Visit report: construction-toy maker, autumn visit

The customer moulds plastic components and sells building kits for children of eight and over. They have their own moulding lines and tool room, and buy in motors and electronics. They want a self-balancing robot kit: a two-wheeled powered base that arrives finished, and a figure that the child builds on it. It should drive from a phone by Bluetooth, with its lights visible. Planned volume is 20,000 kits a year. They aim for a factory cost of 30 euros without cells.

Everything the child handles must mix with their existing kits:
- holes on a 10 mm grid, 7.0 mm bore, with 7.8 mm mouths 1.5 mm deep
- cross-shaped axles, 6.8 mm across, arms 2.2 mm thick, 30 and 100 mm long.

No joint may need more than 60 N to push together.

Built figure: at most 330 mm high, 220 mm wide and 900 g with cells. Supply is 9 V nominal from AA cells (IEC LR6) that the family buys.

On indoor floors it should:
- reach 0.8 m/s, also when the cells are down to 1.2 V each
- climb a 5 degree ramp
- recover when pushed 10 degrees off balance
- keep 15 mm under the base while it balances.

Each arm should swing through 35 degrees by hand and stay where it is put, and something on the back should move with it. They would also like a knob to turn.

Expect rough use. A drive wheel must take a 50 N knock from below. Children will lift the robot by its head; it may come apart then, but must not break.

EN 71 and EN 62115 apply. The cells must be behind a door that needs a tool, one cell put in backwards must do no harm, and neither must a wheel held still by a child.

# The design

**What the wheels must deliver**

I size the drive at the limit of 900 g. A 5 degree ramp asks 0.9 × 9.81 × sin 5° × 0.042 = 0.032 N m at a 42 mm wheel radius. Rolling resistance of 3 % of the weight adds 0.011, so the pair of wheels must give 0.043 N m for as long as the ramp lasts. Recovering from 10 degrees, with the centre of gravity about 73 mm above the axle, takes 0.9 × 9.81 × 0.073 × sin 10° = 0.11 N m for a moment. A speed of 0.8 m/s is 182 rpm.

A small brushed 130 motor wound for 9 V idles at 15,000 rpm and gives 0.0007 N m lasting. Two gear stages of about 14:1 would be simpler, but the pair would then give under 0.02 N m, and the ramp is lost. Three stages, 12:42, 12:42 and 12:48, make 49:1. At 78 % efficiency each wheel gets 0.027 N m lasting and 0.13 N m at stall, so the pair has 0.054 and, since both then load the same cells, 0.24. Idle speed is 306 rpm, or 1.3 m/s.

**Six cells and two motors between the wheels**

Nine volts means six AA cells. Putting them in the figure would run a battery lead through joints that a child takes apart. They go into the base, six abreast at 14.5 mm pitch, which makes the case 90.8 mm wide.

The cells fill the space at axle height. A motor and gearbox in line with each wheel would have to sit outboard of them. With a gear case as deep as mine, the motor's 25 mm on each side would bring the width from 198 to 248 mm, over the limit. So each motor lies above the cells, 38 mm above the axle, with its shaft pointing outward, and the gears zigzag down to the wheel inside a pod 19.8 mm wide. A bare motor with moulded gears also serves the cost aim better than a bought gearmotor.

The gears are acetal, module 0.5. At stall the last mesh carries 0.0035 × 49 / 0.012 = 14 N before losses, about 24 MPa at the root of the small teeth (14.3 / (4 × 0.5 × 0.3)). The two compound gears of a drive are one piece used twice, on 2 mm steel pins. The output gear runs in two plain journals and has a socket for the standard 30 mm axle, so the child can pull the wheel off.

A 50 N knock under the middle of a tyre acts 44 mm outboard of the two lugs that hold the drive on the tray. If the screws took that moment alone, prying over the 2.4 mm to the edge of their bosses, each would be pulled with 50 × 44 / 2.4 / 2 = 460 N. A pad at the top of the gear plate therefore leans on the hood, 35 mm above the lugs, and the couple becomes 50 × 44 / 35 = 63 N at the pad and at the lug sockets. Each screw keeps a plain pull of 25 N. The tightest link that I find is the axle: 50 N × 18 mm / 18 mm³ = 50 MPa, and 50 × 31 / 18 = 86 MPa when the knock comes at the outer edge of the tread, 13 mm further out. Acetal stands about 65, so the two drive axles are die-cast zinc of the same shape, which yields at about 200 MPa. Their bare metal tells them from the black acetal ones.

**Cells, door and electronics**

Each cell lies between a spring at minus and a fixed button at plus. The button sits 0.6 mm behind two ribs, so the plus pip reaches it and a flat end can't. That handles the reversed cell without electronics. The door hooks in at the front and is held by one captive M2 screw at the back, which can't be lost under a sofa.

The main board carries the controller, gyroscope, accelerometer, motor bridges and lights. The controller is an nRF52832 module with a Bluetooth radio and its own aerial. Two Hall latches beside a magnet on each motor's rear shaft give 4 × 49 = 196 counts per wheel turn. A stalled motor draws 9 / (10 + 1.1 + 1.2) = 0.73 A. A resettable fuse on its encoder board holds 0.25 A and trips from 0.5 A, which cuts off a full stall. In between, as at part power, it may stay closed with up to 0.5² × 10 = 2.5 W in the winding; the motor's heat there must be worked out before release. One six-wire harness runs to each motor and two leads come from the cells. All end in keyed plugs, and no cable leaves the base.

The hood is tinted polycarbonate, so the lights show through and it is tough. The tray, pods and gear plates are ABS.

**A figure that pushes together**

The deck is 96 mm above the floor, which leaves 234 mm for the figure; I use 200. A single column on two pegs 10 mm apart would be the cheapest torso. If the robot is held out level by its figure, the base pulls on the deck with up to 0.9 × 9.81 × 0.054 = 0.48 N m, which is 48 N on one such peg. I expect pegs to go in with about 40 N, so it would drop off. Two square frames on four pegs, 40 mm apart each way, bring this to about 6 N a peg.

Beams, frames and panels are ABS; pegs, pins and all axles but the two of the drive wheels are acetal, which springs and slides well in ABS. At 20,000 kits everything plastic is injection moulded, and the beam moulds can serve later kits. Moulding asks for draft, so holes narrow slightly from each face to a waist and pegs follow the same taper. Beams are cored between their holes to keep walls even. Pegs are 0.06 mm over the bore. That grip needs steel fitted to about 0.02 mm after the first shots, closer than ordinary moulding holds.

**Arms that move the wings**

One long beam from hand to wing would be simplest, but the wing would then sit 90 mm higher, level with the head, and raise the centre of gravity. I make a parallelogram instead: front upright, arm, rear upright and a strut pivoted 90 mm below the shoulder, all from standard beams. Lowering a hand raises the wing. The shoulder pin is slightly tight and should hold about 0.1 N m; an arm of some 50 g at 80 mm needs 0.04. The other pivots run free. The waist knob sits on a 100 mm axle with a friction band that turns in the waist frame.

**Order of assembly**

In the factory, the door's threaded insert, contacts and springs go into the tray first, then the main board, both finished drives and their plugs. The hood follows, held by four screws driven from inside the empty battery bay, so it can be lifted off for service with the figure still on it. The door and the wheels come last. The child fits the cells, then waist, torso, back, arms, head and chest.

**Check against the brief**

- Grid, bore and axles: 10 mm, 7.0 mm with mouths of 7.8 by 1.5, and 6.8 by 2.2 mm, 30 and 100 long; met but for the wings and the axles. Each wing's two blade holes are 7.8 mm right through and off the grid; they must be redrawn. The 30 mm axles have a collar 7.6 mm across, and the 100 mm axle is 7.06 mm across at its friction bands; a cross-shaped hole will pass neither. Stop and friction must move to other pieces, or the customer be asked to allow the collars and bands.
- Joining force, 60 N: estimated at 40 N for a peg and 50 N for a wheel on an acetal axle; to be tested, the wheel on its zinc one. A piece that sits on several pegs misses it if they are all pushed in at once, so it has to be worked on peg by peg. The building guide must show this; if the piece with the most pegs still takes over 60 N in the test, the pegs must grip less, which costs hold. Snapped pins may need 50 to 70 N to pull out, which is a lot for a child.
- Height 296 mm of 330, width 198 mm of 220: met.
- Mass: estimated at 800 g; met if the first set weighs in.
- Supply: met, six cells, 9 V.
- Speed: at 1.2 V a cell the idle speed is 1.08 m/s and rolling costs about 6 % of it, so the wheels reach 0.8. Only about 0.039 N m is then left for balancing; to be tested.
- Ramp: 0.054 N m against 0.043; met by calculation.
- Recovery from 10 degrees: the torque is there, 0.24 against 0.11 N m; the control is to be tested.
- Clearance: 26 mm upright, under the head of the door screw. At the resting lean this comes down to 21 mm, and pushed 10 degrees further back to about 17 mm, against 15. Met at rest; for the push not shown, as the tyre's squash is left out and the lean estimated. Both must be measured, and the tyre enlarged if under 15 mm is left. The push sets the tyre's radius of 42 mm: with 38 mm only about 13 mm would be left in that moment.
- Arms: the right swings 55 degrees and the left 42, against 35, at any setting of the knob; met. A rod connector as the knob would hold the left arm to about 29 degrees when its pegs lie level, so the knob is a disc without pegs, which takes its own mould insert. Holding the pose is to be tested.
- Moving back and knob: the wings ride on the arms' struts and the knob turns on its axle; met.
- Knock of 50 N: the zinc axle has a margin of 200 / 50 = 4 at the tyre's middle and 200 / 86 = 2.3 at the outer edge of the tread; met for the axle by calculation. It costs more than an acetal one. Zinc gives less than acetal, so the fit must be eased if a wheel then takes over 60 N to push on; the gear's socket and the lugs have to be tested with the knock at that edge.
- Lifting by the head: to be tested. Held out level, the neck joints may pull apart.
- Visible lights: provided. Bluetooth: provided by the controller's radio; its range, so close above the cells, is to be tested.
- Safety standards: screwed door, reversed cell and full stall are provided for, a stall at part power not yet; to be tested.
- Cost: not costed, so the 30 euros aren't shown; pieces, moulds and assembly must be priced before release. Bare motors, moulded gears and repeated pieces serve it.

The main compromise is balance. Arms and chest put the centre of gravity about 14 mm ahead of the axle, so the figure balances leaning back about 11 degrees. I accept that for the reaching pose; when it is laid forward, the hand wheels hold it up. Lost motion in the gears, about 2 degrees at the wheel by estimate, may also show as a slight rocking.

**Open points**

These tests hold up the release:
- the push test, with the piece that has the most pegs and with a wheel on its zinc axle
- the 50 N knock at the outer edge of the tread, for the gear's socket and the lugs
- lifting by the head
- balancing, with the push of 10 degrees and with 0.8 m/s on cells at 1.2 V
- EN 71 and EN 62115, with a reversed cell and a wheel held still.

The wings' holes, the axles' collars and bands, the clearance, the motor's heat and the cost must be settled too.

design.py (build123d, millimetres) builds the pieces and their assembly, and ends with product, the parts list, where each made piece names the folder of its shop programs. Its other words: bodies: what moves as one, the first standing still; joins: how the copies of a body hold; joints: a tree, each at 0 in the pose drawn; flexible: thin and springy; stops: copies that meet at the end of a range; loops: pins that close a linkage; couples: gears, screws, belts and cables; rolls: how it runs on the floor; cables: drawn only; order: each copy with the way it comes from, and how far; show: about six seconds of the product at work; along: threaded on before the wire is fixed; yearly: how many are made in a year; spec: the ratings, loads, sizes and flows of such a product; drives: what moves each axis; balances: it walks, flies, swims or balances. Part 1 of 3:

FILE: design.py
"""A self-balancing robot of pegged beams on a two-wheeled motor base. It faces -y; its left side is +x."""

import math
from collections import defaultdict
from contextlib import contextmanager
from functools import cache

from build123d import *


# ---------------------------------------------------------------- the building system
PITCH = 10
GAP = 0.1  # between neighbours on the grid
BEAM = PITCH - GAP
FLAT_BEAM = PITCH / 2 - GAP
BEAM_CORNER = 0.8
DRAFT, ROUND_DRAFT = 0.6, 0.9  # degrees, on walls and on holes and bosses
LEAN = math.tan(math.radians(ROUND_DRAFT))
BORE = 7
MOUTH, MOUTH_DEPTH, WAIST_DEPTH = 7.8, 1.5, 3.5
SOCKET_DEPTH = 8.8
CORE_POCKET = [(-1.6, 3.8), (0, 1.7), (1.6, 3.8)]  # between two holes, at each edge
BEAM_WEB = 1.5
TUBE = 9.4  # round a socket or cross hole, where the beam is cored
# As in all building kits, the grip of pegs, pins and axles needs their steel fitted on trial shots to about 0.02 mm,
# which is closer than ordinary moulding holds
PEG, PEG_BORE, PEG_REACH, LONG_PEG_REACH = BORE + 0.06, 4.9, 4.8, 6.8
COLLAR, COLLAR_WIDTH = 7.7, 2.6  # lies in two facing mouths
LEAD_IN = 0.4
FREE_PIN, TIGHT_PIN = BORE - 0.2, BORE + 0.08  # a tight pin is so wide only where it is split
PIN_SEAT, PIN_STEP = 4, 0.6  # how deep a tight pin's closed root grips, and its ramps
PIN_LIP, PIN_SLOT, PIN_SLOT_DEPTH = 1.35, 1.6, 6.2
LIP_WIDTH, LIP_RAMP = BORE - 0.1, 0.45  # a pin snaps in with about 35 N, and lets go at 50 to 70 N
GATE_FLAT = FREE_PIN / 2 + 0.05  # on the collar of a pin that turns
CROSS, CROSS_ARM = BORE - 0.2, 2.2
CROSS_GRIP, CROSS_PLAY = 0.06, 0.03  # a socket grips the tips of an axle's arms and clears their flanks, so that a hand can fit it
CROSS_SEAT, CROSS_RAMP = 1, 2  # a blind socket grips only near its floor, so that the journal round it keeps its size
SHORT_AXLE, LONG_AXLE, AXLE_COLLAR = 30, 100, 7.6
AXLE_BAND = 2  # here a long axle's arms are as wide as a peg, and turn in a hole with about 70 N mm
FRAME_HOLES = 5

# ---------------------------------------------------------------- the figure, in heights above the deck
TYRE_R = 42  # keeps 15 under the base when it is pushed 10 degrees back from its resting lean
AXLE_DROP = 54
DECK = TYRE_R + AXLE_DROP
AXLE_Y = 20
ARM_ANGLE = 34
SHOULDER_Z, STRUT_Z = 95, 5
LINK = 30  # from either pivot to the rear upright
HAND = -110  # along the arm
KNOB_Z, STOP_AXLE_Z = 55, 25
KNOB_AXLE_X, STOP_AXLE_X, WAIST_X = 16, 7, 20
CHEST_Z, HEAD_Z = 105, 175
BACK_Z, FIN_Y, FIN_LEAN = 125, 70, 29

# ---------------------------------------------------------------- body panels
SKIN = 1.5
PANEL_OUTLINE = [(-7.6, 5.4), (-11, 11), (-4.6, 19), (-4.6, 22), (-1.5, 25), (52, 25), (57.5, 19), (52, 15), (44, 15), (43.3, 12.5), (32.5, 6.7)]
PANEL_WINDOW = [(10.6, 14), (9.2, 11.5), (12.2, 9.2), (27, 9.2), (30, 14)]
PANEL_EAVES, PANEL_FLANK_SLOPE = (25, 1.1), 0.77
PANEL_RIDGE, PANEL_RIDGE_SLOPE = (6.7, 18.9), 1.33
PANEL_NOSE, PANEL_DROOP = 4, 0.28  # where the ridge starts to fall, and its slope
PANEL_SIDE, PANEL_SIDE_HOLES, PANEL_RIDGE_HOLES = 20, (0, 20, 50), (0, 10, 20)
LOUVRES = [((-6.5, 13), (-2, 8)), ((-2.5, 12.5), (1.5, 8)), ((1.5, 12), (5, 8)), ((5.5, 11.5), (8.5, 8.2))]
PANEL_TAIL, PANEL_TAIL_RISE = [(33, 25), (37, 19), (43, 15), (60, 15), (60, 25)], 1  # a raised facet, creased at its second corner
PANEL_SILL, PANEL_SILL_DEPTH = [(8, 17), (9.2, 13.5), (29.7, 13.5), (31.5, 17)], 0.7  # a facet that falls toward the window
GROOVE, GROOVE_DEPTH = 1.0, 0.4
CHEST_OUTLINE = [(6, 35), (26.5, 23), (27, 20.5), (35.5, 16.5)]  # one quarter
CHEST_SECTION = [(5.5, 13.8), (14, 9.7), (38, 1)]
CHEST_CROWN = [(-37, -0.8), (-12, 1.2), (12, 1.2), (37, -0.8)]
CHEST_WALL, CHEST_TUBE = 1.8, 10.7
CHEST_WINDOW = [(9, 25), (9, 15), (12.5, 16), (14, 22)]
CHEST_EYE = [(5.5, 2), (5.5, -2), (10, -5), (12, -3), (12, 3), (10, 5)]
CHEST_CHEVRON = [[(15.5, 3.5, -0.4), (20.5, 6, 2), (23.5, 6, -0.4)], [(29.5, 17, -0.4), (31, 16.5, 0.3), (32, 15.5, -0.4)]]  # sections: x, y and rise
CHEST_CREASE = ((12.5, 5), (28, 20.5))
CHEST_CENTRE_HOLES = [(0, -20), (0, 0), (0, 20)]
CHEST_SIDE_HOLES = [(x, y) for x in (-20, 20) for y in (-20, 20)] + [(-30, 0), (30, 0)]
CHEST_DISC_R = 31
CHEST_DISC_HOLES = [(0, 0), (20, 0), (-20, 0), (0, 20), (0, -20)]
FIN_OUTLINE = [(9, -42), (25.5, -35), (25.5, 8), (24, 12), (14, 23), (7.5, 42.5)]  # the lower end
FIN_RIDGE, FIN_SLOPE, FIN_RIM = 7, 0.1, 1.5
FIN_WINDOWS = [[(5.5, 35), (6, 25), (9.5, 12), (11, 17)], [(13, 11), (9.5, 2), (19.5, 4.5)], [(8, -15), (8, -25), (13, -20)]]
FIN_VENTS = [[(0, 21), (-5, 6), (0, -2), (5, 6)], [(0, -11), (-3.5, -16), (-3.5, -30), (3.5, -30), (3.5, -16)]]
FIN_RIBS = [((1.5, 25), (7.5, 5)), ((7.5, 5), (13.2, 22.5)), ((7.5, 5), (6, -38)), ((3.2, 33.5), (6.7, 41.6))]
FIN_HOLES = [(0, 30)] + [(x, y) for x in (-20, 20) for y in (-10, -30)]
RIB = 1.2
WING_ROOT = 7
WING_OUTLINE = [(0.1, -9.8), (7, -9.8), (27, -2.5), (49, 4.5), (51.5, 7), (51.5, 30), (48, 33.5), (32, 34), (15, 34), (4.5, 9.8), (0.1, 9.8)]
WING_WINDOW = [(15, 3.5), (37, 7), (34.5, 25.5), (31, 26), (28.5, 15.5), (17, 14)]
WING_ARCH = [(0, 4.95), (20, 11), (48, 10.8)]  # across the blade, from its crease
WING_HAUNCH, HAUNCH_INSET = [(0, 0.9), (20, 8.2), (48, 8.6)], 1.6  # the underside, thickest at the root
WING_SWEEP = 10  # degrees
WING_HOLES, WING_BOSS = [(45, 11), (45, 21)], 7.2
MOUTH_PIECE_PLATE = 2.4
CONNECTOR_R = 14

# ---------------------------------------------------------------- wheels
TYRE_WIDTH, TYRE_X = 31, 83.5
TYRE_OUTSIDE = [(42, 0), (41.9, 7), (41.5, 13), (39, 15.5), (28, 15), (25.1, 13.2)]  # radius, distance from the middle
TYRE_INSIDE = [(28, 11), (35, 10.8), (37, 8.5), (37.7, 5), (37.8, 0)]
TREAD_BLOCKS, TREAD_DEPTH, TREAD_PHASE = 9, 2.5, 20
BEAD_R, BEAD_INSIDE = 22.4, 9.4  # stretched by 3.5 % onto the rim
RIM_R, RIM_SEAT_R, RIM_INSIDE_R = 25, 23.2, 21.5
RIM_WIDTH, RIM_FLANGE = 26.6, 1.6
RIM_SPOKES, RIM_WEB = 12, 2.4
RIM_WINDOW = (10, 20)  # inner and outer radius
RIM_HUB, RIM_HUB_ENDS = 10.4, (-14, -1)
HAND_TEETH, HAND_MODULE, HAND_BAND = 60, 1, 10
HAND_DRUM_R, HAND_WIDTH = 25.5, 27
HAND_LUGS, HAND_LUG_R, HAND_LUG_WIDTH = 10, 32.2, 23
HAND_SPOKES, HAND_PHASE = 6, {1: 74, -1: 51}
HAND_DISH = [(24.5, -11.5), (17.5, -11.5), (10, 5), (4, 5)]  # the spokes' inboard face: radius, height

# ---------------------------------------------------------------- the base, about the middle of the axle
CASE_WIDTH, CASE_DEPTH, CASE_CORNER, WALL = 90.8, 65, 5, 2.4
CASE_BOTTOM, CASE_SEAM = -14, 14
LAP, LAP_HEIGHT, LAP_PLAY, LAP_DRAFT = 1.1, 2, 0.25, 3
HOOD_KNEE, HOOD_TOP_DEPTH, HOOD_TOP_CORNER = 30, 54, 8.5
HOOD_RIB_X = (-33, -22, -11, 11, 22, 33)
HOOD_OPENING, SHUT_OFF = (42.6, 48), 4  # width, top and lean of the way for each motor
DECK_SOCKETS = [(x, y) for x in (-20, 0, 20) for y in (-20, 0, 20)]
KEY_WIDTH = 7.4
LATCH_WIDTH, LATCH_SLOT, LATCH_BAR = 15, (-11, -8), (-12.4, -11)
LATCH_INSIDE, LATCH_PROUD = -30.9, -33.2  # the bar's two faces
BAY_WIDTH, BAY_ROOF, BAY_FRONT, BAY_REAR, ROOF = 87.2, 2.8, -29.6, 26, 1.8  # six IEC LR6 cells abreast, 14.5 by 49.2 to 50.5
BAY_BACK = 1.3  # the wall behind the rear contacts
CELLS, CELL_PITCH, CELL_D, CELL_LENGTH, CELL_Z = 6, 14.5, 14.3, 50.3, -4.6
POLE_MARK, POLE_MARK_Y = 5, 11  # the plus and minus signs that IEC 62115 asks for
DOOR, DOOR_PLAY, DOOR_SLIDE, DOOR_REAR, DOOR_SCREW_Y = 2, 0.3, 1.4, 32.1, 29.1
DOOR_RIB, DOOR_RIB_TOP, FLANGE_WIDTH, FLANGE, FLANGE_TOP = 1.4, -9.3, 79, 1.8, -6
HOOK_WIDTH, HOOK_TIP, HOOK_PLAY = LATCH_WIDTH - 2 * DOOR_PLAY, -32, 0.2
TONGUE_X, TONGUE_WIDTH, TONGUE_Z, TONGUE_TIP = 2 * CELL_PITCH, 8, (-12.6, -11.2), -31  # near the door's front corners
THUMB_GROOVES, THUMB_GROOVE = (-22, -19, -16), (14, 1.2, 0.5)  # places; length, width and depth
DOOR_TOP = CASE_BOTTOM + DOOR
INSERT_D, INSERT_LENGTH, INSERT_BOSS = 3, 4, 7.2  # brass, M2
DOOR_SCREW, DOOR_SCREW_NECK, DOOR_SCREW_LENGTH, RETAINER = 2, 1.5, 12, (1.45, 3.2, 0.5)
STRIP, LEG_WIDTH, CONTACT_BOTTOM, BRIDGE = 0.3, 9, -8.7, 2  # the contacts
BUTTON, BUTTON_RISE = 3, 0.7
TANG_WIDTH, TANG_SLOT, TANG_BEND, LINK_TANG, TERMINAL_TANG, EYE = 3.4, (3.8, 1), 60, 4.5, 8, 1.2
LINK_LEGS, TERMINAL_LEGS = (-CELL_PITCH / 2, CELL_PITCH / 2), (0,)
GUIDE_SLOT, GUIDE_DEPTH, GUIDE_BOTTOM = 0.55, 1.7, -6.4  # the ribs that hold each leg against its wall
GUIDE_GAP = 6.2  # between them: a cell's pip of 5.5 passes, but its flat end stops 0.6 short of the plus button
SPRING_WIRE, SPRING_D, SPRING_COILS, SPRING_FREE = 0.5, 5.4, 2.5, 6.8  # 5 N as drawn, 3 N on the shortest cell; it takes no set when pressed solid
SPRING_FITTED = round(BAY_REAR - BAY_FRONT - 2 * STRIP - BUTTON_RISE - CELL_LENGTH, 2)
SCREW, SCREW_LENGTH, PILOT, HOOD_PILOT, SCREW_CLEAR, BOSS = 2.2, 8, 1.85, 2, 2.5, 4.8
SCREW_WELL, SCREW_TUBE, PILOT_DEPTH = 4.8, 7.2, 6.9
CASE_POSTS, CASE_POST_TOP = [(x, y) for x in (-2 * CELL_PITCH, 2 * CELL_PITCH) for y in (-19.5, 19.5)], 42
BOARD_SIZE, BOARD_T, BOARD_Z = (48, 56), 1.6, 10.55
BOARD_SCREWS = [(-20, -24), (20, -24), (-20, 20), (20, 21)]  # one is offset, so that the board fits one way only
LUG_X, LUG_Y, LUG_T, LUG_WIDTH = 39.5, 16, 3, 8
LUG_BOSS, LUG_SOCKET, LUG_SOCKET_DEPTH = 5.2, 5, 1.2  # each lug sits over its boss, which takes the shear
BEARER, BEARER_RISE = (16, 3), 0.6  # a pad at the top of the gear plate, which leans on the hood when the wheel is loaded
POD_X, POD_WIDTH, POD_DEPTH, POD_WALL = 45.5, 19.8, 45, 1.4
POD_CORNER, POD_BELLY_Z, POD_CHAMFER = 9, 7.1, 2.5
POD_BANDS = [(-20, 22, 0.5), (22, 37, 0.9), (37, 60, 0)]  # from, to, set back
PLATE, PLATE_TOP = 1.6, 51  # its top edge leaves room for the gate
POD_SCREWS, POD_SCREW_SEAT = [(-15.5, 8), (15.5, 8), (-14.2, 45.5)], 8
SPIGOT_DEPTH, SPIGOT_PLAY = 1.5, 0.15  # the shell's two lower bosses enter the plate's tubes, which clocks it

MODULE, SHIFT, BACKLASH = 0.5, 0.3, 0.07
PINION_TEETH, WHEEL_TEETH, OUTPUT_TEETH = 12, 42, 48
STAGE = MODULE * (PINION_TEETH + WHEEL_TEETH) / 2
LAST_STAGE = MODULE * (PINION_TEETH + OUTPUT_TEETH) / 2
ZIGZAG = 30  # degrees off the upright
SECOND_AT = (0, LAST_STAGE)
FIRST_AT = (STAGE * math.sin(math.radians(ZIGZAG)), LAST_STAGE + STAGE * math.cos(math.radians(ZIGZAG)))
MOTOR_AT = (0, 2 * FIRST_AT[1] - LAST_STAGE)
RATIO = (WHEEL_TEETH / PINION_TEETH) ** 2 * OUTPUT_TEETH / PINION_TEETH
WHEEL_FACE, PINION_FACE, OUTPUT_FACE = 3, 4.6, 4
PINION_U, FIRST_U, SECOND_U, OUTPUT_U = 3, 4, 8, 11.6  # from the pod's inner face
END_PLAY, PIN_PLAY, JOURNAL_PLAY = 0.2, 0.1, 0.12  # the last stage opens by 0.14 at most, which leaves a contact ratio of 1.2
GEAR_PIN, GEAR_PIN_LENGTH, GEAR_PIN_U, GEAR_PIN_GRIP = 2, 16, (1, 1.8), 0.02
GEAR_PIN_ROOM = (0.2, 0.06)  # in the shell: the second pin is its dowel, and sets the last stage's centres
STUB, STUB_SHOULDER, STUB_BEARING, OUTPUT_HUB, OUTPUT_END = 5, 7, 4.5, 10.4, 21
DRIVE_AXLE_X = 68  # its collar
MOTOR_D, MOTOR_FLATS, MOTOR_BODY, MOTOR_CAP = 20.1, 15.1, 25, 5  # the 130 can
MOTOR_SHAFT, MOTOR_SHAFT_ENDS, MOTOR_BOSS, MOTOR_TABS = 2, (-31, 9), 6.1, 6.6
CRADLE, CRADLE_WALL = 7, 1.5
SADDLE_X, SADDLE_WIDTH, SADDLE_GAP = 27.5, 12, 0.4  # ribs under and over the far end of each can
MOTOR_STOP, MOTOR_STOP_Y, MOTOR_STOP_TIP = 7, 8.3, 43  # length, place and lower end of the ribs behind it
MOTOR_STOP_GAP, MOTOR_STOP_RAMP = 1, 1.5
MAGNET_D, MAGNET_T, MAGNET_U = 6, 3, -30.2
ENCODER_BOARD = (20, 8, -16)  # width, top, bottom
ENCODER_WINDOW, TAB_HOLE, SWITCH_HOLE = 6.4, 2.3, 0.9
SUPPLY_VOLTS = 1.5 * CELLS
HARNESS_PADS = [(2 * k - 5, -13) for k in range(6)]
SWITCH_Y, SWITCH_MID, SWITCH_TRAVEL, SWITCH_PINS = 25.5, 1.85, 2, (-2.5, 0, 2.5)
SLIDER_KNOB, SLIDER_FLANGE, SLIDER_PLAY = (6, 4), (13, 6), (0.5, 0.35)  # play past each end of its travel, and above and below
JST_PH, JST_XH = (2, 3.9, 4.5, 6), (2.5, 4.9, 5.75, 7)  # a socket's pitch, length beyond its pins, depth and height
PLUG_HEAD = 2
MOTOR_SOCKETS, BATTERY_SOCKET = [(-4, 0), (4, 0)], (-12, 22.6)


# ================================================================ features that many pieces share


def turned(*profile):
    """A body of revolution about z through the points (radius, z)."""
    with BuildPart() as body:
        with BuildSketch(Plane.XZ):
            Polygon(*profile, align=None)
        revolve(axis=Axis.Z)
    return body.part


def post(d, root, tip, draft=ROUND_DRAFT):
    """A round post from z = root to z = tip, d across at its root."""
    return turned((0, root), (d / 2, root), (d / 2 - abs(tip - root) * math.tan(math.radians(draft)), tip), (0, tip))


def spindle(d, low, widest, high):
    """A round boss that is drafted both ways from its widest line."""
    return turned((0, low), (d / 2 - (widest - low) * LEAN, low), (d / 2, widest), (d / 2 - (high - widest) * LEAN, high), (0, high))


def on_taper(d, depth):
    """The point (radius, depth) on the taper that holes and pegs share; d is reached where a hole's straight waist begins."""
    return d / 2 + (WAIST_DEPTH - depth) * LEAN, depth


def outline(points):
    """A polygon's face, turned to look up."""
    area = sum(a[0] * b[1] - b[0] * a[1] for a, b in zip(points, points[1:] + points[:1]))
    return Face(Wire.make_polygon(points if area > 0 else points[::-1]))


def oblong(length, width, corner=0, at=(0, 0)):
    with BuildSketch() as shape:
        with Locations(at):
            RectangleRounded(length, width, corner) if corner else Rectangle(length, width)
    return shape.face()


def stroke(a, b, width):
    """A straight band with round ends from a to b."""
    with BuildSketch() as shape:
        SlotCenterPoint(((a[0] + b[0]) / 2, (a[1] + b[1]) / 2), b, width)
    return shape.face()


def prism(face, root, tip, draft=0):
    """A face of the XY plane, drawn from z = root to z = tip and narrowing on the way."""
    with BuildPart() as body:
        extrude(face.moved(Location((0, 0, root))), abs(tip - root), dir=(0, 0, 1), taper=draft)
        if tip < root:
            mirror(about=Plane.XY.offset(root), mode=Mode.REPLACE)
    return body.part


def both_ways(face, reach, middle=0):
    """A face drawn to both sides of a parting line, with draft."""
    with BuildPart() as body:
        add(prism(face, middle, middle + reach, DRAFT))
        mirror(about=Plane.XY.offset(middle))
    return body.part


def flipped(points, x=1, y=1):
    return [(x * p[0], y * p[1]) for p in points]


def cells(count):
    """The middles of a row of holes on the grid."""
    return [PITCH * (k - (count - 1) / 2) for k in range(count)]


def hole_flank(depth):
    return [(0, -GAP), (MOUTH / 2 + 0.03, -GAP), (MOUTH / 2 - 0.02, MOUTH_DEPTH), on_taper(BORE, MOUTH_DEPTH), on_taper(BORE, depth)]


@cache
def socket(depth):
    """A hole with one mouth and a slightly dished floor, entering a face at z = 0 upward."""
    return turned(*hole_flank(depth), (0, depth + 0.15))


@cache
def stepped_hole(height=BEAM):
    """The system's hole, about its middle: a bore with a wider mouth at each face."""
    half = [(r, depth - height / 2) for r, depth in hole_flank(min(WAIST_DEPTH, height / 2 - 0.5))]
    return turned(*half, *flipped(half[::-1], y=-1))


@cache
def panel_hole():
    """The same hole for a sloping panel, drafted all the way to its middle."""
    half = [(r, depth - BEAM / 2) for r, depth in hole_flank(BEAM / 2)]
    return turned(*half, *flipped(half[-2::-1], y=-1))


def peg_tip(reach):
    """The profile of a hollow peg's end, from its flank round to its bore."""
    flank = on_taper(PEG, reach - LEAD_IN)
    return [flank, (flank[0] - LEAD_IN / 2, reach), (PEG_BORE / 2, reach)]


@cache
def own_peg():
    """A hollow peg moulded on a face at z = 0."""
    return turned((0, -0.3), on_taper(PEG, -0.3), *peg_tip(PEG_REACH), (PEG_BORE / 2 - (PEG_REACH - 0.3) * LEAN, 0.3), (0, 0.3))


@cache
def core_pockets(height=BEAM):
    """The four three-cornered pockets between two holes of a row along x."""
    with BuildPart() as pockets:
        add(prism(outline(CORE_POCKET), height / 2, BEAM_WEB / 2, 1))
        mirror(about=Plane.XY)
        mirror(about=Plane.XZ)
    return pockets.part


@cache
def socket_coring():
    """The recesses that bare the tube of an end socket."""
    with BuildPart() as recess:
        add(prism(oblong(7.4, 7.6), 3.1, BEAM / 2))
        mirror(about=Plane.XY)
        Cylinder(TUBE / 2, PITCH, rotation=(0, 90, 0), mode=Mode.SUBTRACT)
    return recess.part


@cache
def cross_coring():
    """The recesses that bare the tube of a cross hole."""
    with BuildPart() as recess:
        add(prism(oblong(9.8, 7.6), 2.4, BEAM / 2))
        mirror(about=Plane.XY)
        Cylinder(TUBE / 2, PITCH, rotation=(90, 0, 0), mode=Mode.SUBTRACT)
    return recess.part


def cross(across=CROSS, arm=CROSS_ARM):
    """The section of the system's axle, or of a seat for it."""
    with BuildSketch() as section:
        Rectangle(across, arm)
        Rectangle(arm, across)
        Circle(across / 2, mode=Mode.INTERSECT)
    return section.face()


def cross_socket(mouth, end, through=True):
    """A seat that grips an axle, with a lead-in at its mouth. One that goes through is drafted from both ends."""
    middle, flare, out = (mouth + end) / 2, abs(mouth - end) * LEAN, math.copysign(1, mouth - end)
    tight, free, arm = CROSS - CROSS_GRIP, CROSS + CROSS_PLAY, CROSS_ARM + CROSS_PLAY
    with BuildPart() as seat:
        if through:
            add([prism(cross(tight + flare, arm + flare), z, middle, ROUND_DRAFT) for z in (mouth, end)])
        else:
            add(prism(cross(MOUTH, arm), mouth, end))
            add(turned((0, end), (tight / 2, end), (tight / 2, end + out * CROSS_SEAT), (free / 2, end + out * (CROSS_SEAT + CROSS_RAMP)),
                       (free / 2, mouth), (0, mouth)), mode=Mode.INTERSECT)
        add(post(CROSS + 2 * LEAD_IN, mouth, mouth + math.copysign(2 * LEAD_IN, end - mouth), 45))
    return seat.part


def gear(teeth, module, shift=0):
    """An involute spur gear's face, 20 degrees, with a tooth along +x."""
    angle, pitch_r = math.radians(20), module * teeth / 2
    base, root, tip = pitch_r * math.cos(angle), pitch_r - module * (1.25 - shift), pitch_r + module * (1 + shift)
    involute = lambda r: math.tan(lean := math.acos(min(base / r, 1))) - lean
    half = lambda r: (math.pi / 2 + 2 * shift * math.tan(angle) - BACKLASH) / teeth + involute(pitch_r) - involute(r)
    flank = [max(base, root), (max(base, root) + tip) / 2, tip]
    point = lambda k, r, side: (r * math.cos(turn := 2 * math.pi * k / teeth + side * half(r)), r * math.sin(turn))
    edges = []
    for k in range(teeth):
        edges += [Edge.make_three_point_arc(*[point(k, r, side) for r in flank]) for side in (-1, 1)]
        edges += [Edge.make_line(point(k, tip, -1), point(k, tip, 1)), Edge.make_line(point(k, root, 1), point(k + 1, root, -1))]
        edges += [Edge.make_line(point(k, root, side), point(k, base, side)) for side in (-1, 1) if base > root]
    return Face(Wire(edges))


# ================================================================ beams, frames and connectors
def beam(row, rounded=False, peg=False, height=BEAM):
    """A beam along x. Each letter of row is a cell: H a hole along z, C a cross hole along y, S an end socket."""
    places, length = cells(len(row)), len(row) * PITCH - GAP
    with BuildPart() as body:
        add(both_ways(stroke((places[0], 0), (places[-1], 0), BEAM) if rounded else oblong(length, BEAM, BEAM_CORNER), height / 2))
        tools = [core_pockets(height).moved(Pos(x + PITCH / 2, 0)) for x, pair in zip(places, zip(row, row[1:])) if pair == ("H", "H")]
        for x, cell in zip(places, row):
            if cell == "H":
                tools += [Pos(x, 0) * stepped_hole(height)]
            if cell == "C":
                tools += [Pos(x, 0) * Rot(90, 0, 0) * stepped_hole(), Pos(x, 0) * cross_coring()]
            if cell == "S":
                end = math.copysign(1, x)
                tools += [Pos(end * length / 2, 0) * Rot(0, -90 * end, 0) * socket(SOCKET_DEPTH), Pos(x, 0) * socket_coring()]
        add(tools, mode=Mode.SUBTRACT)
        if peg:
            add(Pos(length / 2, 0) * Rot(0, 90, 0) * own_peg())
    return body.part


def make_eleven_hole_beam():
    return beam("H" * 11)


def make_nine_hole_beam():
    return beam("H" * 9)


def make_five_hole_beam():
    return beam("H" * 5)


def make_three_hole_beam():
    return beam("HHH")


def make_seven_hole_rounded_beam():
    return beam("H" * 7, rounded=True)


def make_seven_hole_flat_beam():
    return beam("H" * 7, rounded=True, height=FLAT_BEAM)


def make_three_hole_rounded_beam():
    return beam("HHH", rounded=True)


def make_five_hole_dual_beam():
    return beam("SCHCH", peg=True)


def make_spine_beam():
    return beam("HCHCH", peg=True)


def make_three_hole_dual_beam():
    return beam("SCH")


def make_three_hole_cross_beam():
    return beam("SCS")


def make_five_hole_cross_beam():
    return beam("SHHHS")


def make_one_hole_connector():
    return beam("H", peg=True)


def make_back_connector():
    return beam("HHH", peg=True)


def make_square_frame():
    """Five holes square, with two pegs toward +x and two sockets toward -x."""
    row, side = cells(FRAME_HOLES), FRAME_HOLES * PITCH - GAP
    rail, between = row[-1], cells(FRAME_HOLES - 1)
    holes = [(x, y) for x in row for y in row if rail in (abs(x), abs(y)) and (x, abs(y)) != (-rail, rail)]
    with BuildPart() as frame:
        add(both_ways(oblong(side, side, BEAM_CORNER), BEAM / 2))
        window = oblong(side - 2 * BEAM + GAP, side - 2 * BEAM + GAP, BEAM_CORNER)
        add([prism(window, way * BEAM / 2, 0, DRAFT) for way in (-1, 1)], mode=Mode.SUBTRACT)
        tools = [Pos(x, y) * stepped_hole() for x, y in holes]
        tools += [Pos(x, y) * core_pockets() for x in between[1:] for y in (-rail, rail)]
        tools += [Pos(x, y) * Rot(0, 0, 90) * core_pockets() for x, ys in ((rail, between), (-rail, between[1:-1])) for y in ys]
        for y in (-rail, rail):
            tools += [Pos(-side / 2, y) * Rot(0, 90, 0) * socket(SOCKET_DEPTH), Pos(-rail, y) * socket_coring()]
        add(tools, mode=Mode.SUBTRACT)
        add([Pos(side / 2, y) * Rot(0, 90, 0) * own_peg() for y in (-rail, rail)])
    return frame.part


def make_mouth_converter():
    """A peg along z under a block with a socket along y; the front looks toward -z."""
    front, block = -MOUTH_PIECE_PLATE, (0, PITCH)
    with BuildPart() as converter:
        add(prism(oblong(BEAM, 2 * PITCH - GAP, BEAM_CORNER, (0, PITCH / 2)), 0, front, DRAFT))
        add(prism(oblong(BEAM, BEAM, BEAM_CORNER, block), 0, BEAM, DRAFT))
        add(own_peg())
        add(Pos(0, PITCH + BEAM / 2, BEAM / 2) * Rot(90, 0, 0) * socket(SOCKET_DEPTH - 0.4), mode=Mode.SUBTRACT)
        add([prism(oblong(3.2, 7.6, at=(x, PITCH)), front, 0, 1) for x in (-2.2, 2.2)], mode=Mode.SUBTRACT)
    return converter.part


def make_crank():
    with BuildPart() as crank:
        add(prism(stroke((-PITCH, 0), (PITCH, 0), BEAM), 0, -BEAM / 2, DRAFT))
        add(post(BEAM, 0, BEAM / 2))
        add([Pos(x, 0, -BEAM / 4) * stepped_hole(BEAM / 2) for x in (-PITCH, PITCH)], mode=Mode.SUBTRACT)
        add([Pos(x, 0) * prism(outline(flipped(CORE_POCKET, y=side)), -BEAM / 2, -SKIN, 1) for x in cells(2) for side in (-1, 1)], mode=Mode.SUBTRACT)
        add(cross_socket(BEAM / 2, -BEAM / 2), mode=Mode.SUBTRACT)
    return crank.part


def make_rod_connector():
    """A shallow cup on an axle, with a peg to each side of it."""
    with BuildPart() as disc:
        add(post(2 * CONNECTOR_R, FLAT_BEAM, 0))
        add(post(2 * (CONNECTOR_R - RIB), FLAT_BEAM, SKIN), mode=Mode.SUBTRACT)
        add(prism(stroke((-PITCH, 0), (PITCH, 0), PEG + 0.4), SKIN, FLAT_BEAM, DRAFT))
        add(post(BEAM, SKIN, FLAT_BEAM))
        for x in (-PITCH, PITCH):
            add(Pos(x, 0, FLAT_BEAM) * own_peg())
            add(Pos(x, 0) * post(PEG_BORE + 0.02, FLAT_BEAM + PEG_REACH, SKIN), mode=Mode.SUBTRACT)
        add(cross_socket(FLAT_BEAM, 0), mode=Mode.SUBTRACT)
    return disc.part


def make_knob():
    """The rod connector's cup without its pegs, so that the left arm passes it at any setting."""
    with BuildPart() as knob:
        add(post(2 * CONNECTOR_R, FLAT_BEAM, 0))
        add(post(2 * (CONNECTOR_R - RIB), FLAT_BEAM, SKIN), mode=Mode.SUBTRACT)
        add(prism(stroke((RIB - CONNECTOR_R, 0), (CONNECTOR_R - RIB, 0), RIB), SKIN, FLAT_BEAM, DRAFT))
        add(post(BEAM, SKIN, FLAT_BEAM))
        add(cross_socket(FLAT_BEAM, 0), mode=Mode.SUBTRACT)
    return knob.part


# ================================================================ pegs, pins and axles, each about its collar
def peg_end(reach):
    """The profile of an end that is pressed into half a hole."""
    return [(COLLAR / 2, COLLAR_WIDTH / 2), on_taper(PEG, COLLAR_WIDTH / 2), *peg_tip(reach)]


def pin_end(shank, layers):
    """The profile of an end that passes so many beams, and whose lips spring out into the far mouth.
    A tight one seats in the first beam as a peg does, with about 40 N, and its prongs bear in the last; between them it runs free."""
    end, crest = layers * PITCH - GAP, COLLAR / 2 + 0.05
    flank = [(shank / 2, COLLAR_WIDTH / 2)]
    if shank > BORE:
        flank = [on_taper(PEG, COLLAR_WIDTH / 2), on_taper(PEG, WAIST_DEPTH), (PEG / 2, PIN_SEAT), (FREE_PIN / 2, PIN_SEAT + PIN_STEP),
                 (FREE_PIN / 2, end - WAIST_DEPTH - PIN_STEP), (shank / 2, end - WAIST_DEPTH)]
    return [(COLLAR / 2, COLLAR_WIDTH / 2), *flank, (shank / 2, end - PIN_LIP), (crest, end - PIN_LIP + LIP_RAMP),
            (FREE_PIN / 2, end), (PEG_BORE / 2, end)]


@cache
def split_end():
    """What is cut from a pin's end at z = 0: the slot, and the sides of the lips, which leaves two crescents."""
    with BuildPart() as cut:
        with BuildSketch():
            Circle(PITCH / 2)
            SlotOverall(COLLAR, LIP_WIDTH, rotation=90, mode=Mode.SUBTRACT)
        extrude(amount=PIN_LIP, both=True)
        Box(PITCH, PIN_SLOT, 2 * PIN_SLOT_DEPTH)
    return cut.part


def connector(upper, lower):
    top, bottom = upper[-1][1], -lower[-1][1]
    with BuildPart() as body:
        add(turned(*upper, (PEG_BORE / 2 - (top - bottom) / 2 * LEAN, (top + bottom) / 2), *flipped(lower[::-1], y=-1)))
        for tip in (top, bottom):
            if abs(tip) > LONG_PEG_REACH:
                add(Pos(0, 0, tip) * split_end(), mode=Mode.SUBTRACT)
    return body.part


def make_short_peg():
    return connector(peg_end(PEG_REACH), peg_end(PEG_REACH))


def make_long_peg():
    return connector(peg_end(LONG_PEG_REACH), peg_end(LONG_PEG_REACH))


def make_joint_pin():
    with BuildPart() as free_pin:
        add(connector(pin_end(FREE_PIN, 1), pin_end(FREE_PIN, 1)))
        with Locations((0, GATE_FLAT, 0)):
            Box(COLLAR, 1, COLLAR_WIDTH, align=(Align.CENTER, Align.MIN, Align.CENTER), mode=Mode.SUBTRACT)
    return free_pin.part


def make_fixed_joint_pin():
    return connector(pin_end(TIGHT_PIN, 1), peg_end(PEG_REACH))


def make_long_joint_pin():
    return connector(pin_end(TIGHT_PIN, 2), pin_end(TIGHT_PIN, 1))


def axle(low, high, collar):
    r = CROSS / 2
    with BuildPart() as rod:
        add(prism(cross(), low, high))
        add(turned((0, low), (r - LEAD_IN, low), (r + 1, low + 1 + LEAD_IN), (r + 1, high - 1 - LEAD_IN), (r - LEAD_IN, high), (0, high)), mode=Mode.INTERSECT)
        if collar:
            Cylinder(AXLE_COLLAR / 2, COLLAR_WIDTH)
    return rod.part


def make_short_axle():
    return axle(-PITCH, SHORT_AXLE - PITCH, collar=True)


def make_drive_axle():
    """The short axle's shape in zinc, which takes a knock of 50 N at the tread's outer edge."""
    return make_short_axle()


def make_long_axle():
    """Either way round, one of its two friction bands lies in the waist frame and holds the knob."""
    half = [(PEG / 2, AXLE_BAND / 2), (CROSS / 2 - GAP, AXLE_BAND / 2 + 1), (0, AXLE_BAND / 2 + 1)]
    with BuildPart() as band:
        for turn in (0, 90):
            Box(PITCH, CROSS_ARM, PITCH, rotation=(0, 0, turn))
        add(turned(*flipped(half[::-1], y=-1), *half), mode=Mode.INTERSECT)
    with BuildPart() as rod:
        add(axle(-LONG_AXLE / 2, LONG_AXLE / 2, collar=False))
        add([Pos(0, 0, way * (WAIST_X - KNOB_AXLE_X)) * band.part for way in (-1, 1)])
    return rod.part


# ================================================================ body panels
def roof(section, stations, plane):
    """All that lies under a symmetric section (half-width, height), which is lifted as it runs through stations (distance, lift)."""
    floor = -40
    wires = []
    for along, lift in stations:
        half = [(w, h + lift) for w, h in section] + [(section[-1][0], floor)]
        wires.append(plane.offset(along) * Wire.make_polygon(half + flipped(half[::-1], x=-1)))
    return Solid.make_loft(wires, ruled=True)


def on_flank(y, lift=0):
    """The point (y, height) on a flank of the side panel, or so far above it."""
    eaves, low = PANEL_EAVES
    return y, low + (eaves - y) * PANEL_FLANK_SLOPE + lift


def flank_facet(plan, section):
    """A sliver along both flanks, with its section in (y, height), cut to a plan."""
    with BuildPart() as facet:
        with BuildSketch(Plane.YZ):
            Polygon(*section, align=None)
        extrude(amount=max(x for x, _ in plan))
        add(prism(outline(plan), 0, 2 * PITCH), mode=Mode.INTERSECT)
        mirror(about=Plane.XZ)
    return facet.part


@cache
def panel_roof(wall=0):
    """The side panel's outer face, or what lies a wall below it: a ridge with a falling nose between two flanks."""
    ridge, high = PANEL_RIDGE
    flank = lambda y: on_flank(y, -wall * math.hypot(1, PANEL_FLANK_SLOPE))
    crest = ridge - wall / 2
    with BuildPart() as body:
        add(roof([flank(8), flank(50)], [(-40, 0), (90, 0)], Plane.YZ))
        add(roof([(crest, high - wall), (crest + 15, high - wall - 15 * PANEL_RIDGE_SLOPE)], [(-14, (-14 - PANEL_NOSE) * PANEL_DROOP), (PANEL_NOSE, 0), (90, 0)], Plane.YZ))
    return body.part


def make_side_panel():
    """Lies along x, with its two rows of side holes standing on z = 0 and its three ridge holes one pitch higher."""
    sides = [(x, side * PANEL_SIDE) for x in PANEL_SIDE_HOLES for side in (-1, 1)]
    pad = stroke((PANEL_RIDGE_HOLES[0], 0), (PANEL_RIDGE_HOLES[-1], 0), BEAM)
    with BuildPart() as grooves:
        add([prism(stroke(*flipped(line, y=side), GROOVE), 0, 2 * PITCH) for line in LOUVRES for side in (-1, 1)])
        add(Pos(0, 0, -GROOVE_DEPTH) * panel_roof(), mode=Mode.SUBTRACT)
    edge = prism(outline(PANEL_OUTLINE + flipped(PANEL_OUTLINE[::-1], y=-1)), GAP / 2, 2 * PITCH)
    outer, crease, inner = (y for _, y in PANEL_TAIL[:3])
    brink, sill = (y for _, y in PANEL_SILL[:2])
    with BuildPart() as tails:
        add(flank_facet(PANEL_TAIL, [on_flank(outer, -GAP), on_flank(crease, PANEL_TAIL_RISE), on_flank(inner, -GAP)]))
        add(edge, mode=Mode.INTERSECT)
    with BuildPart() as panel:
        add(edge)
        add(panel_roof(SKIN), mode=Mode.SUBTRACT)
        add([Pos(x, y) * post(BEAM, PITCH, GAP / 2) for x, y in sides])
        add(panel_roof(), mode=Mode.INTERSECT)
        add(tails.part)
        add(flank_facet(PANEL_SILL, [on_flank(brink, GAP), on_flank(sill, GAP), on_flank(sill, -PANEL_SILL_DEPTH)]), mode=Mode.SUBTRACT)
        add([prism(outline(flipped(PANEL_WINDOW, y=side)), 0, 2 * PITCH) for side in (-1, 1)], mode=Mode.SUBTRACT)
        add(grooves.part, mode=Mode.SUBTRACT)
        add([prism(pad, PANEL_RIDGE[1] - SKIN / 2, z, ROUND_DRAFT) for z in (PITCH + GAP / 2, 2 * PITCH - GAP / 2)])
        add([Pos(x + PITCH / 2, 0) * prism(outline(flipped(CORE_POCKET, y=side)), PITCH, PANEL_RIDGE[1] - 2, 1) for x in PANEL_RIDGE_HOLES[:-1] for side in (-1, 1)], mode=Mode.SUBTRACT)
        add([Pos(x, y, PITCH / 2) * panel_hole() for x, y in sides], mode=Mode.SUBTRACT)
        add([Pos(x, 0, 1.5 * PITCH) * panel_hole() for x in PANEL_RIDGE_HOLES], mode=Mode.SUBTRACT)
    return panel.part


@cache
def chest_roof(lift=0):
    return roof(CHEST_SECTION, [(y, crown + lift) for y, crown in CHEST_CROWN], Plane.XZ)


def on_chest(x, y, rise):
    """The point so far above the chest plate's outer face."""
    def along(table, u):
        (a, low), (b, high) = next(pair for pair in zip(table, table[1:]) if u <= pair[1][0])
        return low + (high - low) * (u - a) / (b - a)
    return x, y, along(CHEST_SECTION, x) + along(CHEST_CROWN, y) + rise


def chest_tubes():
    """Each tube of the chest plate: its place and its foot."""
    return [(p, PITCH) for p in CHEST_CENTRE_HOLES] + [(p, 0) for p in CHEST_SIDE_HOLES]


def make_chest_plate():
    half = CHEST_OUTLINE + flipped(CHEST_OUTLINE[::-1], y=-1)
    quarters = [(x, y) for x in (-1, 1) for y in (-1, 1)]
    with BuildPart() as chevrons:
        sections = [Wire.make_polygon([on_chest(x, way * y, rise) for x, y, rise in section]) for way in (-1, 1) for section in CHEST_CHEVRON[::way]]
        add(Solid.make_loft(sections, ruled=True))
        mirror(about=Plane.YZ)
    with BuildPart() as creases:
        add([prism(stroke(*flipped(CHEST_CREASE, *q), 2 * GROOVE), 0, 2 * PITCH) for q in quarters])
        add(chest_roof(-0.6), mode=Mode.SUBTRACT)
    with BuildPart() as fronts:  # each tube is drafted both ways from the skin
        add([Pos(*p, foot) * post(CHEST_TUBE, GAP / 2, PITCH - GAP / 2, 2) for p, foot in chest_tubes()])
        add(chest_roof(-CHEST_WALL), mode=Mode.SUBTRACT)
    with BuildPart() as backs:
        add([Pos(*p, foot) * post(CHEST_TUBE, PITCH - GAP / 2, GAP / 2, 2.5) for p, foot in chest_tubes()])
        add(chest_roof(-CHEST_WALL), mode=Mode.INTERSECT)
    with BuildPart() as plate:
        add([chest_roof(), chevrons.part])
        add(chest_roof(-CHEST_WALL), mode=Mode.SUBTRACT)
        add(prism(outline(half + flipped(half[::-1], x=-1)), GAP / 2, 2 * PITCH), mode=Mode.INTERSECT)
        add(creases.part, mode=Mode.SUBTRACT)
        windows = [flipped(CHEST_WINDOW, *q) for q in quarters] + [flipped(CHEST_EYE, x=side) for side in (-1, 1)]
        add([prism(outline(window), 0, 2 * PITCH) for window in windows], mode=Mode.SUBTRACT)
        add([fronts.part, backs.part])
        add([Pos(*p, foot + PITCH / 2) * panel_hole() for p, foot in chest_tubes()], mode=Mode.SUBTRACT)
        add([Pos(*p) * post(MOUTH + 0.4, 2 * PITCH, PITCH) for p in CHEST_SIDE_HOLES], mode=Mode.SUBTRACT)
    return plate.part


def make_chest_disc():
    """The kit's hard racing tyre: a round-edged rim on a web with five holes."""
    inside = CHEST_DISC_R - 2 * SKIN
    with BuildPart() as disc:
        with BuildSketch(Plane.XZ):
            with BuildLine():
                ThreePointArc((CHEST_DISC_R - 1.4, -BEAM / 2), (CHEST_DISC_R, 0), (CHEST_DISC_R - 1.4, BEAM / 2))
                Polyline((CHEST_DISC_R - 1.4, BEAM / 2), (inside + 0.2, BEAM / 2), (inside, SKIN / 2), (0, SKIN / 2), (0, -SKIN / 2),
                         (inside, -SKIN / 2), (inside + 0.2, -BEAM / 2), (CHEST_DISC_R - 1.4, -BEAM / 2))
            make_face()
        revolve(axis=Axis.Z)
        add([Pos(*p) * spindle(PITCH + GAP, -BEAM / 2, 0, BEAM / 2) for p in CHEST_DISC_HOLES])
        add([Pos(*p) * stepped_hole() for p in CHEST_DISC_HOLES], mode=Mode.SUBTRACT)
    return disc.part


@cache
def fin_roof(lift=0):
    return roof([(4, FIN_RIDGE), (54, FIN_RIDGE - 50 * FIN_SLOPE)], [(-70, lift), (70, lift)], Plane.XZ)


def make_fin():
    """Its ribbed side looks toward -z, its tip toward +y."""
    edge = outline(FIN_OUTLINE + flipped(FIN_OUTLINE[::-1], x=-1))
    room = Face(edge.outer_wire().offset_2d(-SKIN, kind=Kind.INTERSECTION))
    with BuildPart() as hollow:
        add(prism(room, FIN_RIM, PITCH, 1))
        add(fin_roof(-SKIN), mode=Mode.INTERSECT)
    ribs = [flipped(line, x=side) for line in FIN_RIBS for side in (-1, 1)] + [((0, 34), (0, 41.6))]
    with BuildPart() as fin:
        add(prism(edge, FIN_RIDGE, FIN_RIM, 1))
        add(hollow.part, mode=Mode.SUBTRACT)
        add([prism(stroke(*line, RIB), FIN_RIDGE, 3.5, DRAFT) for line in ribs])
        add(fin_roof(), mode=Mode.INTERSECT)
        windows = FIN_VENTS + [flipped(window, x=side) for window in FIN_WINDOWS for side in (-1, 1)]
        add([prism(outline(window), 0, PITCH) for window in windows], mode=Mode.SUBTRACT)
        add([Pos(x, y) * spindle(PITCH + GAP, GAP / 2, FIN_RIDGE - SKIN / 2 - FIN_SLOPE * max(abs(x) - 4, 0), PITCH - GAP / 2) for x, y in FIN_HOLES])
        add([Pos(*p, PITCH / 2) * panel_hole() for p in FIN_HOLES], mode=Mode.SUBTRACT)
    return fin.part


@cache
def wing_roof(lift=0, haunch=False):
    """All that lies under the wing's arch, which springs from a swept crease."""
    arch = [(s, h + lift) for s, h in (WING_HAUNCH if haunch else WING_ARCH)]
    with BuildPart() as body:
        with BuildSketch(Plane.XZ):
            with BuildLine():
                ThreePointArc(*arch)
                Polyline(arch[-1], (90, arch[-1][1]), (90, -40), (-60, -40), (-60, arch[0][1]), arch[0])
            make_face()
        extrude(amount=90, both=True)
    return Pos(WING_ROOT, WING_OUTLINE[1][1]) * Rot(0, 0, -WING_SWEEP) * body.part


def make_left_wing():
    """Its root lies against a beam at x = 0, with two holes along x."""
    edge = outline(WING_OUTLINE)
    with BuildPart() as haunch:
        add(prism(Face(edge.outer_wire().offset_2d(-HAUNCH_INSET, kind=Kind.INTERSECTION)), 0, 2 * PITCH))
        add(wing_roof(haunch=True), mode=Mode.SUBTRACT)
    with BuildPart() as wing:
        add(prism(edge, 0, 2 * PITCH))
        add(wing_roof(-SKIN), mode=Mode.SUBTRACT)
        add(haunch.part)
        add(prism(stroke(*WING_HOLES, PITCH + 0.4), 1.5 * PITCH, WING_BOSS, 1.5))
        add(wing_roof(), mode=Mode.INTERSECT)
        add(prism(oblong(WING_ROOT, 2 * PITCH - GAP, at=((WING_ROOT + GAP) / 2, 0)), BEAM / 2, -BEAM / 2, DRAFT))
        add(prism(outline(WING_WINDOW), 0, 2 * PITCH), mode=Mode.SUBTRACT)
        add([Pos(*p) * post(MOUTH, 0, 2 * PITCH, 0) for p in WING_HOLES], mode=Mode.SUBTRACT)
        add([Pos(GAP / 2, y) * Rot(0, 90, 0) * socket(WING_ROOT + GAP) for y in cells(2)], mode=Mode.SUBTRACT)
    return wing.part


def make_right_wing():
    with BuildPart() as wing:
        add(mirror(make_left_wing(), Plane.XZ, mode=Mode.PRIVATE))
    return wing.part


# ================================================================ wheels, with the outboard side toward +z
def tread_cut(start, end, profile):
    """A groove between two angles, with its floor through the points (radius, z) and open to the outside."""
    far = TYRE_R + 3
    with BuildPart() as cut:
        with BuildSketch(Plane.XZ):
            Polygon(*profile, (profile[-1][0], TYRE_WIDTH), (far, TYRE_WIDTH), (far, profile[0][1]), align=None)
        revolve(axis=Axis.Z, revolution_arc=end - start)
    return Rot(0, 0, start) * cut.part


def make_tyre():
    floor, side, block = TYRE_R - TREAD_DEPTH, TYRE_WIDTH / 2 - TREAD_DEPTH, 360 / TREAD_BLOCKS
    slot = [(floor, 2), (floor - 0.4, 11), (floor - 2.4, side)]
    shallow = [(floor + 1.2, 12.2), (floor - 1.2, side + 1.4)]
    with BuildPart() as pattern:
        add(tread_cut(-2.6, 2.6, slot))
        add(tread_cut(block / 2 - 1.8, block / 2 + 1.8, [(floor - 0.3, 8.5)] + slot[1:] + [(30, side)]))
        for way in (-1, 1):
            add(tread_cut(*sorted((way * 5, way * 9.5)), [(floor - 0.4, 10.5)] + slot[2:] + [(29.5, side)]))
            add(tread_cut(*sorted((way * 9.5, way * 11)), [(floor + 1.5, 2)] + shallow))
        add(tread_cut(11, block - 11, [(floor + 1.4, 8)] + shallow + [(30, side + 1.4)]))
    heel = RIM_WIDTH / 2 - RIM_FLANGE - GAP
    bead = [(RIM_R + 0.1, heel), (BEAD_R, heel), (BEAD_R, BEAD_INSIDE), (RIM_R + 0.5, BEAD_INSIDE)]
    half = TYRE_OUTSIDE + bead + TYRE_INSIDE
    with BuildPart() as tyre:
        with BuildSketch(Plane.XZ):
            with BuildLine():
                ThreePointArc(flipped(half, y=-1)[2], half[0], half[2])
                ThreePointArc(flipped(half, y=-1)[-3], half[-1], half[-3])
                for way in (-1, 1):
                    Polyline(*flipped(half[2:-2], y=way))
            make_face()
        revolve(axis=Axis.Z)
        for turn, stagger in ((0, 0), (180, block / 2)):
            add([Rot(0, 0, stagger + k * block) * Rot(turn, 0, 0) * pattern.part for k in range(TREAD_BLOCKS)], mode=Mode.SUBTRACT)
    return tyre.part


def make_rim():
    end = RIM_WIDTH / 2
    web, inside = RIM_WEB - end, RIM_INSIDE_R - (RIM_WIDTH - RIM_WEB) * LEAN
    near, far = RIM_WINDOW
    with BuildSketch() as window:
        Polygon((near, -1.6), (far, -4.2), (far, 4.2), (near, 1.6), align=None)
        fillet(window.vertices(), 1.2)
    with BuildPart() as rim:
        add(turned((0, -end), (RIM_R, -end), (RIM_R, RIM_FLANGE - end), (RIM_SEAT_R, RIM_FLANGE - end), (RIM_SEAT_R, end - RIM_FLANGE),
                   (RIM_R, end - RIM_FLANGE), (RIM_R, end), (RIM_INSIDE_R, end), (inside, web), (0, web)))
        add(spindle(RIM_HUB, RIM_HUB_ENDS[0], -end, RIM_HUB_ENDS[1]))
        rib = prism(oblong(3, RIB + 0.3, at=(RIM_INSIDE_R - 0.2, 0)), web, end - 6, DRAFT)
        spoke = prism(oblong(RIM_INSIDE_R - 4, RIB + 0.3, at=(RIM_INSIDE_R / 2 + 2, 0)), web, web + 4, DRAFT)
        with PolarLocations(0, RIM_SPOKES, 180 / RIM_SPOKES):
            add(rib)
            add(spoke)
        with PolarLocations(0, RIM_SPOKES):
            add(prism(window.face(), web, -end, 1), mode=Mode.SUBTRACT)
        add(cross_socket(*RIM_HUB_ENDS), mode=Mode.SUBTRACT)
    return rim.part

def make_hand_wheel():
    """The kit's wheel frame: a drum with a toothed band, lugs and dished spokes."""
    end = HAND_WIDTH / 2
    outer, inner, seat = HAND_DRUM_R, HAND_DRUM_R - SKIN - 0.2, HAND_DISH[0][1]
    back = [(r + dr, z + dz) for (r, z), (dr, dz) in zip(HAND_DISH, ((0, 1.8), (1.1, 1.8), (1.1, 1.8), (0, 1.8)))]
    with BuildPart() as lug:
        with BuildSketch(Plane.XZ):
            with Locations(((HAND_LUG_R + inner + 0.8) / 2, 0)):
                Rectangle(HAND_LUG_R - inner - 0.8, HAND_LUG_WIDTH)
            fillet(vertices().group_by(Axis.X)[-1], 4)
        extrude(amount=1, both=True)
        with BuildSketch(Plane.YZ):
            Polygon((0.75, 0), (0.5, end), (-0.5, end), (-0.75, 0), (-0.5, -end), (0.5, -end), align=None)
        extrude(amount=2 * HAND_LUG_R, mode=Mode.INTERSECT)
    with BuildSketch() as gap:
        Polygon((10.5, -2), (outer, -9.5), (outer, 9.5), (10.5, 2), align=None)
    with BuildPart() as spokes:
        add(turned(*HAND_DISH, *back[::-1]))
        with PolarLocations(0, HAND_SPOKES, 180 / HAND_SPOKES):
            add(prism(gap.face(), end, -end, 1), mode=Mode.SUBTRACT)
    with BuildPart() as wheel:
        add(prism(gear(HAND_TEETH, HAND_MODULE), -HAND_BAND / 2, HAND_BAND / 2))
        Cylinder(outer - 0.5, HAND_BAND, mode=Mode.SUBTRACT)
        for way in (-1, 1):
            add(turned(*flipped([(outer - 1, 1), (outer + 1.7, 1), (outer + 1.8, HAND_BAND / 2), (outer - 1, HAND_BAND / 2)], y=way)), mode=Mode.SUBTRACT)
        add(turned((outer, 0), (outer - end * LEAN, end), (inner + (end - seat) * LEAN, end), (inner, seat + 0.9), (inner + 0.05, -end), (outer - end * LEAN, -end)))
        add(spokes.part)
        add(post(RIM_HUB, HAND_DISH[-1][1], 1.5 * PITCH - END_PLAY))
        with PolarLocations(0, HAND_LUGS):
            add(lug.part)
        add(cross_socket(1.5 * PITCH - END_PLAY, HAND_DISH[-1][1]), mode=Mode.SUBTRACT)
    return wheel.part


# ================================================================ the base
def case_plan(inset=0):
    return oblong(CASE_WIDTH - 2 * inset, CASE_DEPTH - 2 * inset, max(CASE_CORNER - inset, 1))


CELL_X = [CELL_PITCH * (k - (CELLS - 1) / 2) for k in range(CELLS)]
BAY_Y, BAY_LEAN = (BAY_FRONT + BAY_REAR) / 2, (BAY_ROOF - CASE_BOTTOM) * math.tan(math.radians(DRAFT))
# The cells are in series, so their plus ends point back and forward in turn.
PLUS_ENDS, MINUS_ENDS = ([(x, (BAY_REAR, BAY_FRONT)[(k + pole) % 2]) for k, x in enumerate(CELL_X)] for pole in (0, 1))
LINKS = [(x + CELL_PITCH / 2, y) for x, y in MINUS_ENDS[:-1]]
TERMINALS = [PLUS_ENDS[0], MINUS_ENDS[-1]]
LUGS = [(side * LUG_X, y) for side in (1, -1) for y in (-LUG_Y, LUG_Y)]
BOARD_TOP = BOARD_Z + BOARD_T
LUG_Z = CASE_SEAM + GAP
LUG_CORE_TOP = LUG_Z + LUG_SOCKET_DEPTH - PILOT_DEPTH - RIB
TONGUE_POCKET = (TONGUE_WIDTH + 2 * DOOR_PLAY, TONGUE_Z[0] - HOOK_PLAY, TONGUE_Z[1] + DOOR_PLAY, TONGUE_TIP - HOOK_PLAY)  # width, floor, roof, end
# A tang starts to bend at such a height that it then lies on the far edge of its slot.
TANG_ROOT = ROOF - STRIP * math.tan(math.radians(TANG_BEND / 2)) - (TANG_SLOT[1] - STRIP) / math.tan(math.radians(TANG_BEND))
TANG_ARC = math.radians(TANG_BEND) * 1.5 * STRIP
TANG_SET = Pos(0, TANG_ROOT, 2 * STRIP) * Rot(TANG_BEND, 0, 0) * Pos(0, -TANG_ROOT - TANG_ARC, -2 * STRIP)  # carries its end from straight to bent
BUTTON_Y, EYE_Y = CELL_Z - BAY_ROOF, TERMINAL_TANG - TANG_WIDTH / 2


def on_wall(x, y):
    """A place under the bay's roof at one of its end walls: y up, z into the bay."""
    facing = -math.copysign(1, y)
    return Plane((x, y, BAY_ROOF), x_dir=(-facing, 0, 0), z_dir=(0, facing, 0)).location


def slider_window(root, tip):
    return prism(oblong(SLIDER_KNOB[0] + SWITCH_TRAVEL + 2 * SLIDER_PLAY[0], 3 * WALL, at=(0, CASE_DEPTH / 2 - WALL / 2)), root, tip, 1)


def pilot(mouth, end, d=PILOT):
    """The hole for a thread-forming screw, with its lead-in."""
    way = math.copysign(1, end - mouth)
    return turned((0, mouth), (SCREW / 2 + 0.15, mouth), (d / 2, mouth + 0.3 * way), (d / 2 - abs(end - mouth) * LEAN, end), (0, end))


@cache
def contact_guides():
    """Two hooked ribs on a wall at y = 0, between which a contact's leg slides up; their lower ends are ramped for the cell."""
    inner = LEG_WIDTH / 2 + 0.2
    hook = [(GUIDE_GAP / 2, GUIDE_SLOT), (inner, GUIDE_SLOT), (inner, -0.5), (inner + RIB, -0.5), (inner + RIB, GUIDE_DEPTH), (GUIDE_GAP / 2, GUIDE_DEPTH)]
    with BuildPart() as ribs:
        add(prism(outline(hook), BAY_ROOF, GUIDE_BOTTOM, DRAFT))
        split(bisect_by=Plane((0, GUIDE_DEPTH - 0.6, GUIDE_BOTTOM), z_dir=(0, -2, 1)))
        mirror(about=Plane.YZ)
    return ribs.part


def pole_mark(plus):
    with BuildPart() as mark:
        for turn in (0, 90)[:1 + plus]:
            Box(POLE_MARK, RIB, 2 * GROOVE_DEPTH, rotation=(0, 0, turn))
    return mark.part


def bay_room():
    """All that is hollow under the tray: the bay, the room for its door and latch, and pockets behind the rear contacts."""
    half, back, width = CASE_DEPTH / 2, BAY_REAR + BAY_BACK, BAY_WIDTH + 2 * BAY_LEAN
    inside, (across, low, high, end) = half - WALL, TONGUE_POCKET
    with BuildPart() as room:
        add(prism(oblong(BAY_WIDTH - 2, inside - back, 1, (0, (back + inside) / 2)), CASE_BOTTOM, BAY_ROOF, DRAFT))
        add([prism(oblong(rib, 2 * WALL, at=(x, DOOR_SCREW_Y)), BAY_ROOF, FLANGE_TOP, DRAFT) for x, rib in [(0, INSERT_BOSS)] + [(x, RIB) for x in CELL_X]], mode=Mode.SUBTRACT)
        add(prism(oblong(width, BAY_REAR - BAY_FRONT + 2 * BAY_LEAN, 1, (0, BAY_Y)), CASE_BOTTOM, BAY_ROOF, DRAFT))
        add(prism(oblong(width, inside + BAY_LEAN, 2, (0, (inside + BAY_LEAN) / 2)), CASE_BOTTOM, CONTACT_BOTTOM, DRAFT))
        add(prism(oblong(FLANGE_WIDTH + 2 * DOOR_PLAY + BAY_LEAN, PITCH, at=(0, back + PITCH / 2)), CASE_BOTTOM, FLANGE_TOP, DRAFT))
        add(Pos(0, DOOR_SCREW_Y) * post(INSERT_D, FLANGE_TOP, BAY_ROOF, 0))
        add([prism(oblong(LATCH_WIDTH, 2 * PITCH, at=(0, y)), *heights) for y, heights in
             ((-half, (CASE_BOTTOM, LATCH_BAR[0])), (LATCH_INSIDE + PITCH, LATCH_BAR), (-half, LATCH_SLOT))])
        add([prism(oblong(across, PITCH, at=(side * TONGUE_X, end + PITCH / 2)), low, high) for side in (-1, 1)])
    return room.part
